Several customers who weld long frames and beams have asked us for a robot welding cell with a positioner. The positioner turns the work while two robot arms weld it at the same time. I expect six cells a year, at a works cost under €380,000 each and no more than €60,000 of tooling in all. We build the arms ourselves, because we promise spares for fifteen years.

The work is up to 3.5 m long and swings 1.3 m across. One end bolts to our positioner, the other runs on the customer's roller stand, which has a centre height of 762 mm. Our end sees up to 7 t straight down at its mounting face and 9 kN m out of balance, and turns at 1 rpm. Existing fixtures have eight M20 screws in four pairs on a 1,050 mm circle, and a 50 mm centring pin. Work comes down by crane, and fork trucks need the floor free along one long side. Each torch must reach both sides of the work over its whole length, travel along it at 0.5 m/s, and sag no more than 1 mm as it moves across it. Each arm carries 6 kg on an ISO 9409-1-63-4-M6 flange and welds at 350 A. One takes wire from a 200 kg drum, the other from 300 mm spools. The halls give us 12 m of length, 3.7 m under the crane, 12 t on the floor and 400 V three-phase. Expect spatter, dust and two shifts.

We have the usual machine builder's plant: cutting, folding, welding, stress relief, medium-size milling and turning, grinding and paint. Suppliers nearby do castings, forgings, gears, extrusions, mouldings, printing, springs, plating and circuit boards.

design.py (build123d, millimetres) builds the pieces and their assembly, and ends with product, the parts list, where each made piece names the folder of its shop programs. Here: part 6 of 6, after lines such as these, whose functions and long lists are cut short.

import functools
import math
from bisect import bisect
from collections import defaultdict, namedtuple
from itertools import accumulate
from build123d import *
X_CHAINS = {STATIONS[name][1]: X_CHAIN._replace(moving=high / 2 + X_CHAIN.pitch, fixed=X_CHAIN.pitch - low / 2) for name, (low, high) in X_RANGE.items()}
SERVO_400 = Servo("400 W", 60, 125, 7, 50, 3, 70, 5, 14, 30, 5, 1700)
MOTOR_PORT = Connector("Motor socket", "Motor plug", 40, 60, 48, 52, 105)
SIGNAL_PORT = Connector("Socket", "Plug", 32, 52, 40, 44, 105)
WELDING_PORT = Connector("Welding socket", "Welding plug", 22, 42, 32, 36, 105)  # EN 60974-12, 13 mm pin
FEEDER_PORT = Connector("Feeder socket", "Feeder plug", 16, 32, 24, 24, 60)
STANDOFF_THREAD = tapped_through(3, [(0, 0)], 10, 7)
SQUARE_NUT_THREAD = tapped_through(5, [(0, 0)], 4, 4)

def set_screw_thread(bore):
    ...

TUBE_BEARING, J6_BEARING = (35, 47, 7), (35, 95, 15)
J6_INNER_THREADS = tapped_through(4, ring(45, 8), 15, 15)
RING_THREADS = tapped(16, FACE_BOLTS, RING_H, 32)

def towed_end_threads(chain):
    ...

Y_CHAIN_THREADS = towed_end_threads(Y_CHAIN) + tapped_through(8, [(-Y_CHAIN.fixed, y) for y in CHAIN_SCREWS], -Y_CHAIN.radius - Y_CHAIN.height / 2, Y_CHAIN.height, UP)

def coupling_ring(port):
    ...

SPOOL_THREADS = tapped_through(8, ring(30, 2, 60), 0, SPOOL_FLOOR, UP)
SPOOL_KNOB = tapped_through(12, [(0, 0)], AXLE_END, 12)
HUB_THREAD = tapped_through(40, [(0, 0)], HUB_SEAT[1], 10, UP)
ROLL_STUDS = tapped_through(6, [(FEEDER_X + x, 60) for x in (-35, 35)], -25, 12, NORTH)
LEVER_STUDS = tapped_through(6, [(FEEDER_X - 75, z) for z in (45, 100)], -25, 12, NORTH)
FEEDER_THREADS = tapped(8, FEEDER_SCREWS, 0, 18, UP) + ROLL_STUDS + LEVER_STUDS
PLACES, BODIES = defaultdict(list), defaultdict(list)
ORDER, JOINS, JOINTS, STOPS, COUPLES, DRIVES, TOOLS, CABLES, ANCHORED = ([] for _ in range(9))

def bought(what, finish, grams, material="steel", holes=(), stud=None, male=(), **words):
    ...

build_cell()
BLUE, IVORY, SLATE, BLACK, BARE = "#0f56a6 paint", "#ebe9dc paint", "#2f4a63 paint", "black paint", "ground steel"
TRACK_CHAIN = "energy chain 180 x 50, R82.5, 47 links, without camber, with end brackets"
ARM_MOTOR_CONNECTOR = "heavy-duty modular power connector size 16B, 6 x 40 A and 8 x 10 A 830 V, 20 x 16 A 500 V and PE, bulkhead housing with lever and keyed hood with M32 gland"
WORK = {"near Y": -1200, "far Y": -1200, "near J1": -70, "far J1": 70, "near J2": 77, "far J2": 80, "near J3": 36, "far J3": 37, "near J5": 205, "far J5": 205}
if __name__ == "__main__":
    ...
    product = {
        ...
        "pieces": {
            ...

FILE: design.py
            "Motor pulley": bought("timing pulley HTD 5M, 32 teeth, bore 14 with keyway", "aluminium", 100, "aluminium", set_screw_thread(SERVO_400.shaft)),
            "Tube pulley": bought("timing pulley HTD 5M, 40 teeth, bore 35", "aluminium", 150, "aluminium", set_screw_thread(TUBE_BEARING[0])),
            "J5 pulley": bought("timing pulley HTD 5M, 32 teeth, flange mounted, register 34 H7", "aluminium", 45, "aluminium"),
            "J4 belt": bought("timing belt HTD 5M, 9 wide, 380 long", "black rubber", 14, "rubber"),
            "J5 belt": bought("timing belt HTD 5M, 9 wide, 900 long", "black rubber", 33, "rubber"),
            "Tube bearing inner ring": bought("sealed ball bearing 6807, 35 x 47 x 7", BARE, 12),
            "Tube bearing outer ring": bought("sealed ball bearing 6807, 35 x 47 x 7", BARE, 17),
            "Taper bearing cone": bought("taper roller bearing 32015, 75 x 115 x 25", BARE, 600),
            "Taper bearing cup": bought("taper roller bearing 32015, 75 x 115 x 25", BARE, 310),
            "J6 bearing inner ring": bought("bolted crossed roller bearing 35 x 95 x 15, static 22.3 kN", BARE, 230, holes=J6_INNER_THREADS),
            "J6 bearing outer ring": bought("bolted crossed roller bearing 35 x 95 x 15, static 22.3 kN", BARE, 390),
            "Slewing inner ring": bought("sealed ball slewing bearing 860 x 1128 x 56 with external gear, module 6, 186 teeth", "blackened steel", 57000),
            "Slewing gear ring": bought("sealed ball slewing bearing 860 x 1128 x 56 with external gear, module 6, 186 teeth", "blackened steel", 85000, holes=RING_THREADS),
            "Shaft seal": bought("shaft seal 90 x 115 x 12 NBR", "black rubber", 80, "rubber NBR"),
            "Circlip": bought("external circlip DIN 471 75 x 2.5", "blackened steel", 25, "spring steel", flexible=True),
            "Key 20x12x100": bought("parallel key DIN 6885 A 20 x 12 x 100, 42CrMo4 hardened and tempered", BARE, 180, "alloy steel 42CrMo4"),
            "Bolt sleeve": bought("glass-epoxy insulating sleeve M16 with collar", "black plastic", 8, "FR4"),
            "Feeder sleeve": bought("glass-epoxy insulating sleeve M8 with collar", "black plastic", 2, "FR4"),
            "Earth brush": bought("copper-graphite earthing brush 40 x 50, 350 A", "copper", 330, "copper"),
            "Track chain": bought(TRACK_CHAIN, "black plastic", 2700, "PA6", towed_end_threads(X_CHAINS[1])),
            "Track chain fixed run": bought(TRACK_CHAIN, "black plastic", 5500, "PA6"),
            "Far track chain": bought(TRACK_CHAIN, "black plastic", 3500, "PA6", towed_end_threads(X_CHAINS[-1])),
            "Far track chain fixed run": bought(TRACK_CHAIN, "black plastic", 4700, "PA6"),
            "Boom chain": bought("energy chain 180 x 65, 4 m, with end brackets", "black plastic", 13000, "PA6", Y_CHAIN_THREADS),
            "X limit switch": bought("inductive limit switch 24 V, 60 high", "black plastic", 160, "PBT-GF30"),
            "Y limit switch": bought("inductive limit switch 24 V, 45 high", "black plastic", 130, "PBT-GF30"),
            "Grease distributor": bought("progressive grease distributor, five outlets", "zinc steel", 450),
            "Junction box": bought("terminal box IP65 220 x 160 x 200 with terminals, glands and earth stud", "light grey paint", 4500),
            "Socket": bought("circular signal connector size 32, 41 contacts, panel socket and keyed plug", "aluminium", 120, "aluminium", male=coupling_ring(SIGNAL_PORT)),
            "Plug": bought("circular signal connector size 32, 41 contacts, panel socket and keyed plug", "grey steel", 220, "aluminium", coupling_ring(SIGNAL_PORT)),
            "Motor socket": bought("circular power connector size 40, 8 contacts, 630 V 20 A, panel socket and keyed plug", "aluminium", 180, "aluminium", male=coupling_ring(MOTOR_PORT)),
            "Motor plug": bought("circular power connector size 40, 8 contacts, 630 V 20 A, panel socket and keyed plug", "grey steel", 320, "aluminium", coupling_ring(MOTOR_PORT)),
            "Arm motor socket": bought(ARM_MOTOR_CONNECTOR, "grey steel", 400, "aluminium"),
            "Arm motor plug": bought(ARM_MOTOR_CONNECTOR, "grey steel", 550, "aluminium"),
            "Welding socket": bought("welding cable connector EN 60974-12, 70-95 mm2, 500 A, insulated panel socket and plug", "black plastic", 130, "brass", male=coupling_ring(WELDING_PORT)),
            "Welding plug": bought("welding cable connector EN 60974-12, 70-95 mm2, 500 A, insulated panel socket and plug", "black plastic", 260, "brass", coupling_ring(WELDING_PORT)),
            "Feeder socket": bought("circular control connector size 16, 60 V 8 A, panel socket and keyed plug", "aluminium", 25, "aluminium", male=coupling_ring(FEEDER_PORT)),
            "Feeder plug": bought("circular control connector size 16, 60 V 8 A, panel socket and keyed plug", "grey steel", 40, "aluminium", coupling_ring(FEEDER_PORT)),
            "Gas coupling": bought("shielding gas quick coupling EN 561 with its plug, M12 bulkhead", "brass", 70, "brass", stud=(12, 8)),
            "Battery box": bought("battery box with lid and lithium cell ER26500, 3.6 V 8.5 Ah", "black plastic", 80, "ABS"),
            "Stop station": bought("emergency stop station, two channels", "yellow plastic", 200, "PC"),
            "Stop button": bought("emergency stop station, two channels", "red plastic", 40, "PC"),
            "Cable gland": bought("cable gland 32 on an M20 enlarger, with blanking plug", "black plastic", 45, "PA6", stud=(20, 10)),
            "Track buffer": bought("rubber buffer 100 x 60 M16", "black rubber", 800, "rubber", stud=(16, 20)),
            "Boom buffer": bought("rubber buffer 50 x 50 M10", "black rubber", 170, "rubber", stud=(10, 28)),
            "Track anchor": bought("bonded floor anchor M20 with nut and washer, 20 grip", "blackened steel", 210),
            "Headstock anchor": bought("bonded floor anchor M20 with nut and washer, 40 grip", "blackened steel", 250),
            "Wire drum": bought("octagonal drum of welding wire, 200 kg, with conduit coupling", "#c9cc2e paint", 208000, "card"),
            "Spool shell": bought("wire spool cover with braked hub for D300 spools", "grey plastic", 700, "ABS", SPOOL_THREADS + SPOOL_KNOB),
            "Spool hub": bought("wire spool cover with braked hub for D300 spools", "white plastic", 200, "PA6", male=HUB_THREAD),
            "Spool nut": bought("wire spool cover with braked hub for D300 spools", "white plastic", 30, "PA6", HUB_THREAD),
            "Spool lid": bought("wire spool cover with braked hub for D300 spools", "clear", 660, "PC", male=SPOOL_KNOB),
            "Feeder body": bought("four-roll wire feeder 42 V 100 W with gas valve", BLACK, 3400, "aluminium", FEEDER_THREADS),
            "Feeder rolls": bought("four-roll wire feeder 42 V 100 W with gas valve", "grey steel", 900, male=ROLL_STUDS),
            "Feeder lever": bought("four-roll wire feeder 42 V 100 W with gas valve", "#5a2430 plastic", 100, "PA6", male=LEVER_STUDS),
            "Shock sensor": bought("robot MIG torch 350 A with shock sensor and insulating flange", BLACK, 650, "aluminium"),
            "Torch body": bought("robot MIG torch 350 A with shock sensor and insulating flange", "aluminium", 400, "aluminium"),
            "Torch neck": bought("robot MIG torch 350 A with shock sensor and insulating flange", "#3a2420 plastic", 300, "copper"),
            "Gas nozzle": bought("robot MIG torch 350 A with shock sensor and insulating flange", "chrome", 150, "copper"),
            "Grommet": bought("rubber grommet for a 44 mm hole, bore 36, 3 mm panel", "black rubber", 5, "rubber"),
            "Standoff": bought("hexagon standoff M3 x 10, male and female", "brass", 2, "brass", STANDOFF_THREAD, (3, 5)),
            "Washer 4x25": bought("large washer 4.3 x 25 x 1", "zinc steel", 3.7),
            "Stop collar": bought("hardened spacer sleeve 16.5 x 24 x 20", "blackened steel", 37),
            "Washer 13x30": bought("heavy washer DIN 7349 13 x 30 x 6", "blackened steel", 27),
            "Turret bush": bought("rubber sleeve grommet for a 60 mm hole, bore 55, 10 long", "black rubber", 7, "rubber"),
            "Harness bush": bought("rubber sleeve grommet for a 28 mm hole, bore 22, 10 long", "black rubber", 4, "rubber"),
            "Wrist bush": bought("rubber sleeve grommet for a 16 mm hole, bore 12, 10 long", "black rubber", 1, "rubber"),
            "Felt ring": bought("felt sealing ring 56 x 66 x 5", "grey felt", 1.5, "felt"),
            "Bearing shim": bought("shim rings 75 x 90, a pack of 1 mm in steps of 0.05", BARE, 15),
            "Square nut M5": bought("square nut DIN 557 M5", "zinc steel", 1.4, holes=SQUARE_NUT_THREAD),
            "Earth tag": bought("crimp ring terminal M5, yellow, 4-6 mm2", "tin", 1.6, "copper"),
            "Bolt M16x60": {"bought": "ISO4017 M16x60", "finish": "zinc steel"},
            "Bolt M20x55": {"bought": "ISO4017 M20x55", "finish": "zinc steel"},
            "Button screw M4x8": {"bought": "ISO7380 M4x8", "finish": "zinc steel"},
            "Button screw M4x10": {"bought": "ISO7380 M4x10", "finish": "zinc steel"},
            "Button screw M5x8": {"bought": "ISO7380 M5x8", "finish": "zinc steel"},
            "Button screw M6x16": {"bought": "ISO7380 M6x16", "finish": "zinc steel"},
            "Stand screw, thread lock": {"bought": "ISO7380 M6x16", "finish": "zinc steel"},
            "Screw M3x6": {"bought": "ISO4762 M3x6", "finish": "blackened steel"},
            "Screw M3x8": {"bought": "ISO4762 M3x8", "finish": "blackened steel"},
            "Screw M3x12": {"bought": "ISO4762 M3x12", "finish": "blackened steel"},
            "Screw M3x16": {"bought": "ISO4762 M3x16", "finish": "blackened steel"},
            "Screw M4x8": {"bought": "ISO4762 M4x8", "finish": "blackened steel"},
            "Screw M4x10": {"bought": "ISO4762 M4x10", "finish": "blackened steel"},
            "Screw M4x12": {"bought": "ISO4762 M4x12", "finish": "blackened steel"},
            "Screw M4x16": {"bought": "ISO4762 M4x16", "finish": "blackened steel"},
            "Screw M4x20": {"bought": "ISO4762 M4x20", "finish": "blackened steel"},
            "Screw M4x30": {"bought": "ISO4762 M4x30", "finish": "blackened steel"},
            "Screw M4x45": {"bought": "ISO4762 M4x45", "finish": "blackened steel"},
            "Screw M5x12": {"bought": "ISO4762 M5x12", "finish": "blackened steel"},
            "Screw M5x20": {"bought": "ISO4762 M5x20", "finish": "blackened steel"},
            "Screw M5x25": {"bought": "ISO4762 M5x25", "finish": "blackened steel"},
            "Screw M5x30": {"bought": "ISO4762 M5x30", "finish": "blackened steel"},
            "Screw M6x16": {"bought": "ISO4762 M6x16", "finish": "blackened steel"},
            "Screw M6x20": {"bought": "ISO4762 M6x20", "finish": "blackened steel"},
            "Screw M6x25": {"bought": "ISO4762 M6x25", "finish": "blackened steel"},
            "Screw M6x60": {"bought": "ISO4762 M6x60", "finish": "blackened steel"},
            "Screw M6x70": {"bought": "ISO4762 M6x70", "finish": "blackened steel"},
            "Screw M8x12": {"bought": "ISO4762 M8x12", "finish": "blackened steel"},
            "Screw M8x20": {"bought": "ISO4762 M8x20", "finish": "blackened steel"},
            "Screw M8x25": {"bought": "ISO4762 M8x25", "finish": "blackened steel"},
            "Screw M8x30": {"bought": "ISO4762 M8x30", "finish": "blackened steel"},
            "Screw M8x35": {"bought": "ISO4762 M8x35", "finish": "blackened steel"},
            "Screw M8x50": {"bought": "ISO4762 M8x50", "finish": "blackened steel"},
            "Screw M8x60": {"bought": "ISO4762 M8x60", "finish": "blackened steel"},
            "Screw M10x20": {"bought": "ISO4762 M10x20", "finish": "blackened steel"},
            "Screw M10x35": {"bought": "ISO4762 M10x35", "finish": "blackened steel"},
            "Screw M10x40": {"bought": "ISO4762 M10x40", "finish": "blackened steel"},
            "Screw M10x45": {"bought": "ISO4762 M10x45", "finish": "blackened steel"},
            "Screw M12x35": {"bought": "ISO4762 M12x35", "finish": "blackened steel"},
            "Screw M12x40": {"bought": "ISO4762 M12x40", "finish": "blackened steel"},
            "Screw M12x45": {"bought": "ISO4762 M12x45", "finish": "blackened steel"},
            "Screw M12x50": {"bought": "ISO4762 M12x50", "finish": "blackened steel"},
            "Screw M12x70": {"bought": "ISO4762 M12x70", "finish": "blackened steel"},
            "Screw M16x50": {"bought": "ISO4762 M16x50", "finish": "blackened steel"},
            "Screw M16x55": {"bought": "ISO4762 M16x55", "finish": "blackened steel"},
            "Screw M20x70": {"bought": "ISO4762 M20x70", "finish": "blackened steel"},
            "Washer M5": {"bought": "ISO7089 M5"},
            "Washer M8": {"bought": "ISO7089 M8"},
            "Washer M16": {"bought": "ISO7089 M16"},
            "Clinch nut M6": {"bought": "CLINCH M6"},
            "Nut M16": {"bought": "ISO4032 M16"},
            "Nut M20": {"bought": "ISO4032 M20", "finish": "blackened steel"},
            "Set screw M5x8": {"bought": "ISO4026 M5x8"},
            "Set screw M20x50": {"bought": "ISO4026 M20x50", "finish": "blackened steel"},
            "Dowel 16x50": {"bought": "ISO2338 16x50"},
            "Dowel 12x40": {"bought": "ISO2338 12x40"},
            "Dowel 6x20": {"bought": "ISO2338 6x20"},
            "Dowel 6x12": bought("hardened and ground diamond dowel pin 6 x 12, shank p6, head f7", BARE, 2.3),
            "Dowel 4x40": {"bought": "ISO2338 4x40"},
            "Dowel 4x12": bought("hardened and ground diamond dowel pin 4 x 12, shank p6, head f7", BARE, 1),
        },
        # Screws are locked with threadlocker, and the faces of reducers and gear case sealed with liquid gasket; neither is listed as a join
        # Round dowels, the shaft seal and the rubber bushes are drawn at their holes' size, without the oversize that presses them
        # The arms' ranges are the controllers'; J1 to J3 meet their hard stops 1.2 to 1.5 degrees further on, and are mastered against them
        # A drive gives its rated torque up to its motor's rated speed, and its top speed with less
        "bodies": BODIES, "joins": JOINS, "joints": JOINTS, "stops": STOPS, "couples": COUPLES, "drives": DRIVES, "tools": TOOLS, "order": ORDER,
        # The two robot controllers and welding sources stand in cabinets of their own; the cables end at the track chains' fixed ends and the headstock's plugs.
        # Rails of each station:
        #   400 V 3~ mains behind the cabinet's 32 A breaker, 560 V link of the servo drivers; 24 V fused at 8 A in the controller for brakes and switches;
        #   5 V 1.5 A for the encoders, backed by the 3.6 V cell in the battery box; 42 V 4 A feeder and up to 36 V 350 A at 60% duty from the welding source.
        # Drivers (peak) and cables; each power cable carries the pair of its brake's 24 V output, each encoder has its pairs to its driver's input:
        #   X 3 kW: 25 A, 4 x 2.5, d 11, by the junction box        Y 2 kW: 18 A, 4 x 1.5, d 10, on through column and boom chain
        #   the arm's motors: four cables in the track chain, one of 36 cores, d 24, from the junction box to the size 16B socket; its encoders: d 11 to the size 32 socket
        #   in the size 16B socket J1 and J2 have 40 A contacts and their brakes 10 A ones, J3 to J6 and their brakes 16 A ones; the earth cores go to the frame's PE terminals
        #   J1, J2 2 kW: 18 A, 4 x 1.5, d 9; J3 1 kW: 9 A, d 9; J4, J5 400 W: 4 A, d 5; J6 100 W: 1.5 A, d 4: from those two sockets
        #   faceplate 2 kW: 18 A, d 10, an external axis of the near controller, from the headstock's size 40 and size 32 sockets
        #   X and Y limit switches: 24 V safe inputs, d 5; the one between the carriages goes by the near junction box, and stops both X drives
        #   feeder, gas valve and shock sensor: d 7 to the size 16 socket, d 6 from it, on to the torch in its cable
        #   stop buttons on both columns and both sides of the headstock: two channels, d 5, in series with those of the pendants, the console and the gate,
        #     to the safety relay that drops both controllers' drive contactors and lets all brakes fall
        #   earth: a core in each power cable, to the junction boxes' studs and the earth screws of arm bases and headstock; the last cross tie's free thread takes the hall's bonding lead
        #   welding current: 3 x 25 mm2 to the arm's welding socket, 70 mm2 to the insulated feeder, torch, work, faceplate, four brushes, and back by the headstock's welding sockets
        #   gas: a hose of its own to the base's coupling and on to the feeder's valve; wire: from the spool on the near arm, from the drum on the far one
        "cables": CABLES,
        "show": [
            {"move": {"near X": 1200, "far X": 500, "near Y": -1200, "far Y": -1200, "faceplate": 20}, "seconds": 1.5},
            {"move": {**WORK, "faceplate": 45}, "seconds": 2},
            {"move": {"near X": 1700, "far X": 1300, "near J4": 20, "far J4": -20, "near J6": 90, "far J6": -90, "faceplate": 90}, "seconds": 3, "steady": True},
            {"move": {"near J2": 60, "far J2": 63, "near J3": 15, "far J3": 16, "near J5": 170, "far J5": 170}, "seconds": 1},
        ],
        "carries": [{"on": ["Faceplate-1"], "newtons": 70000}],
        "stands": False, "mounted": ANCHORED,
        # These pairs are bolted up and squared in the works, and their dowel holes are then drilled and reamed through both
        "tolerances": {"together": [["Deck", "Column foot"], ["Boom flange", "Boom seat"], ["Slide plate", "Arm base"]]},
        "spec": {"grams": 10_500_000, "volts": 400},
    }
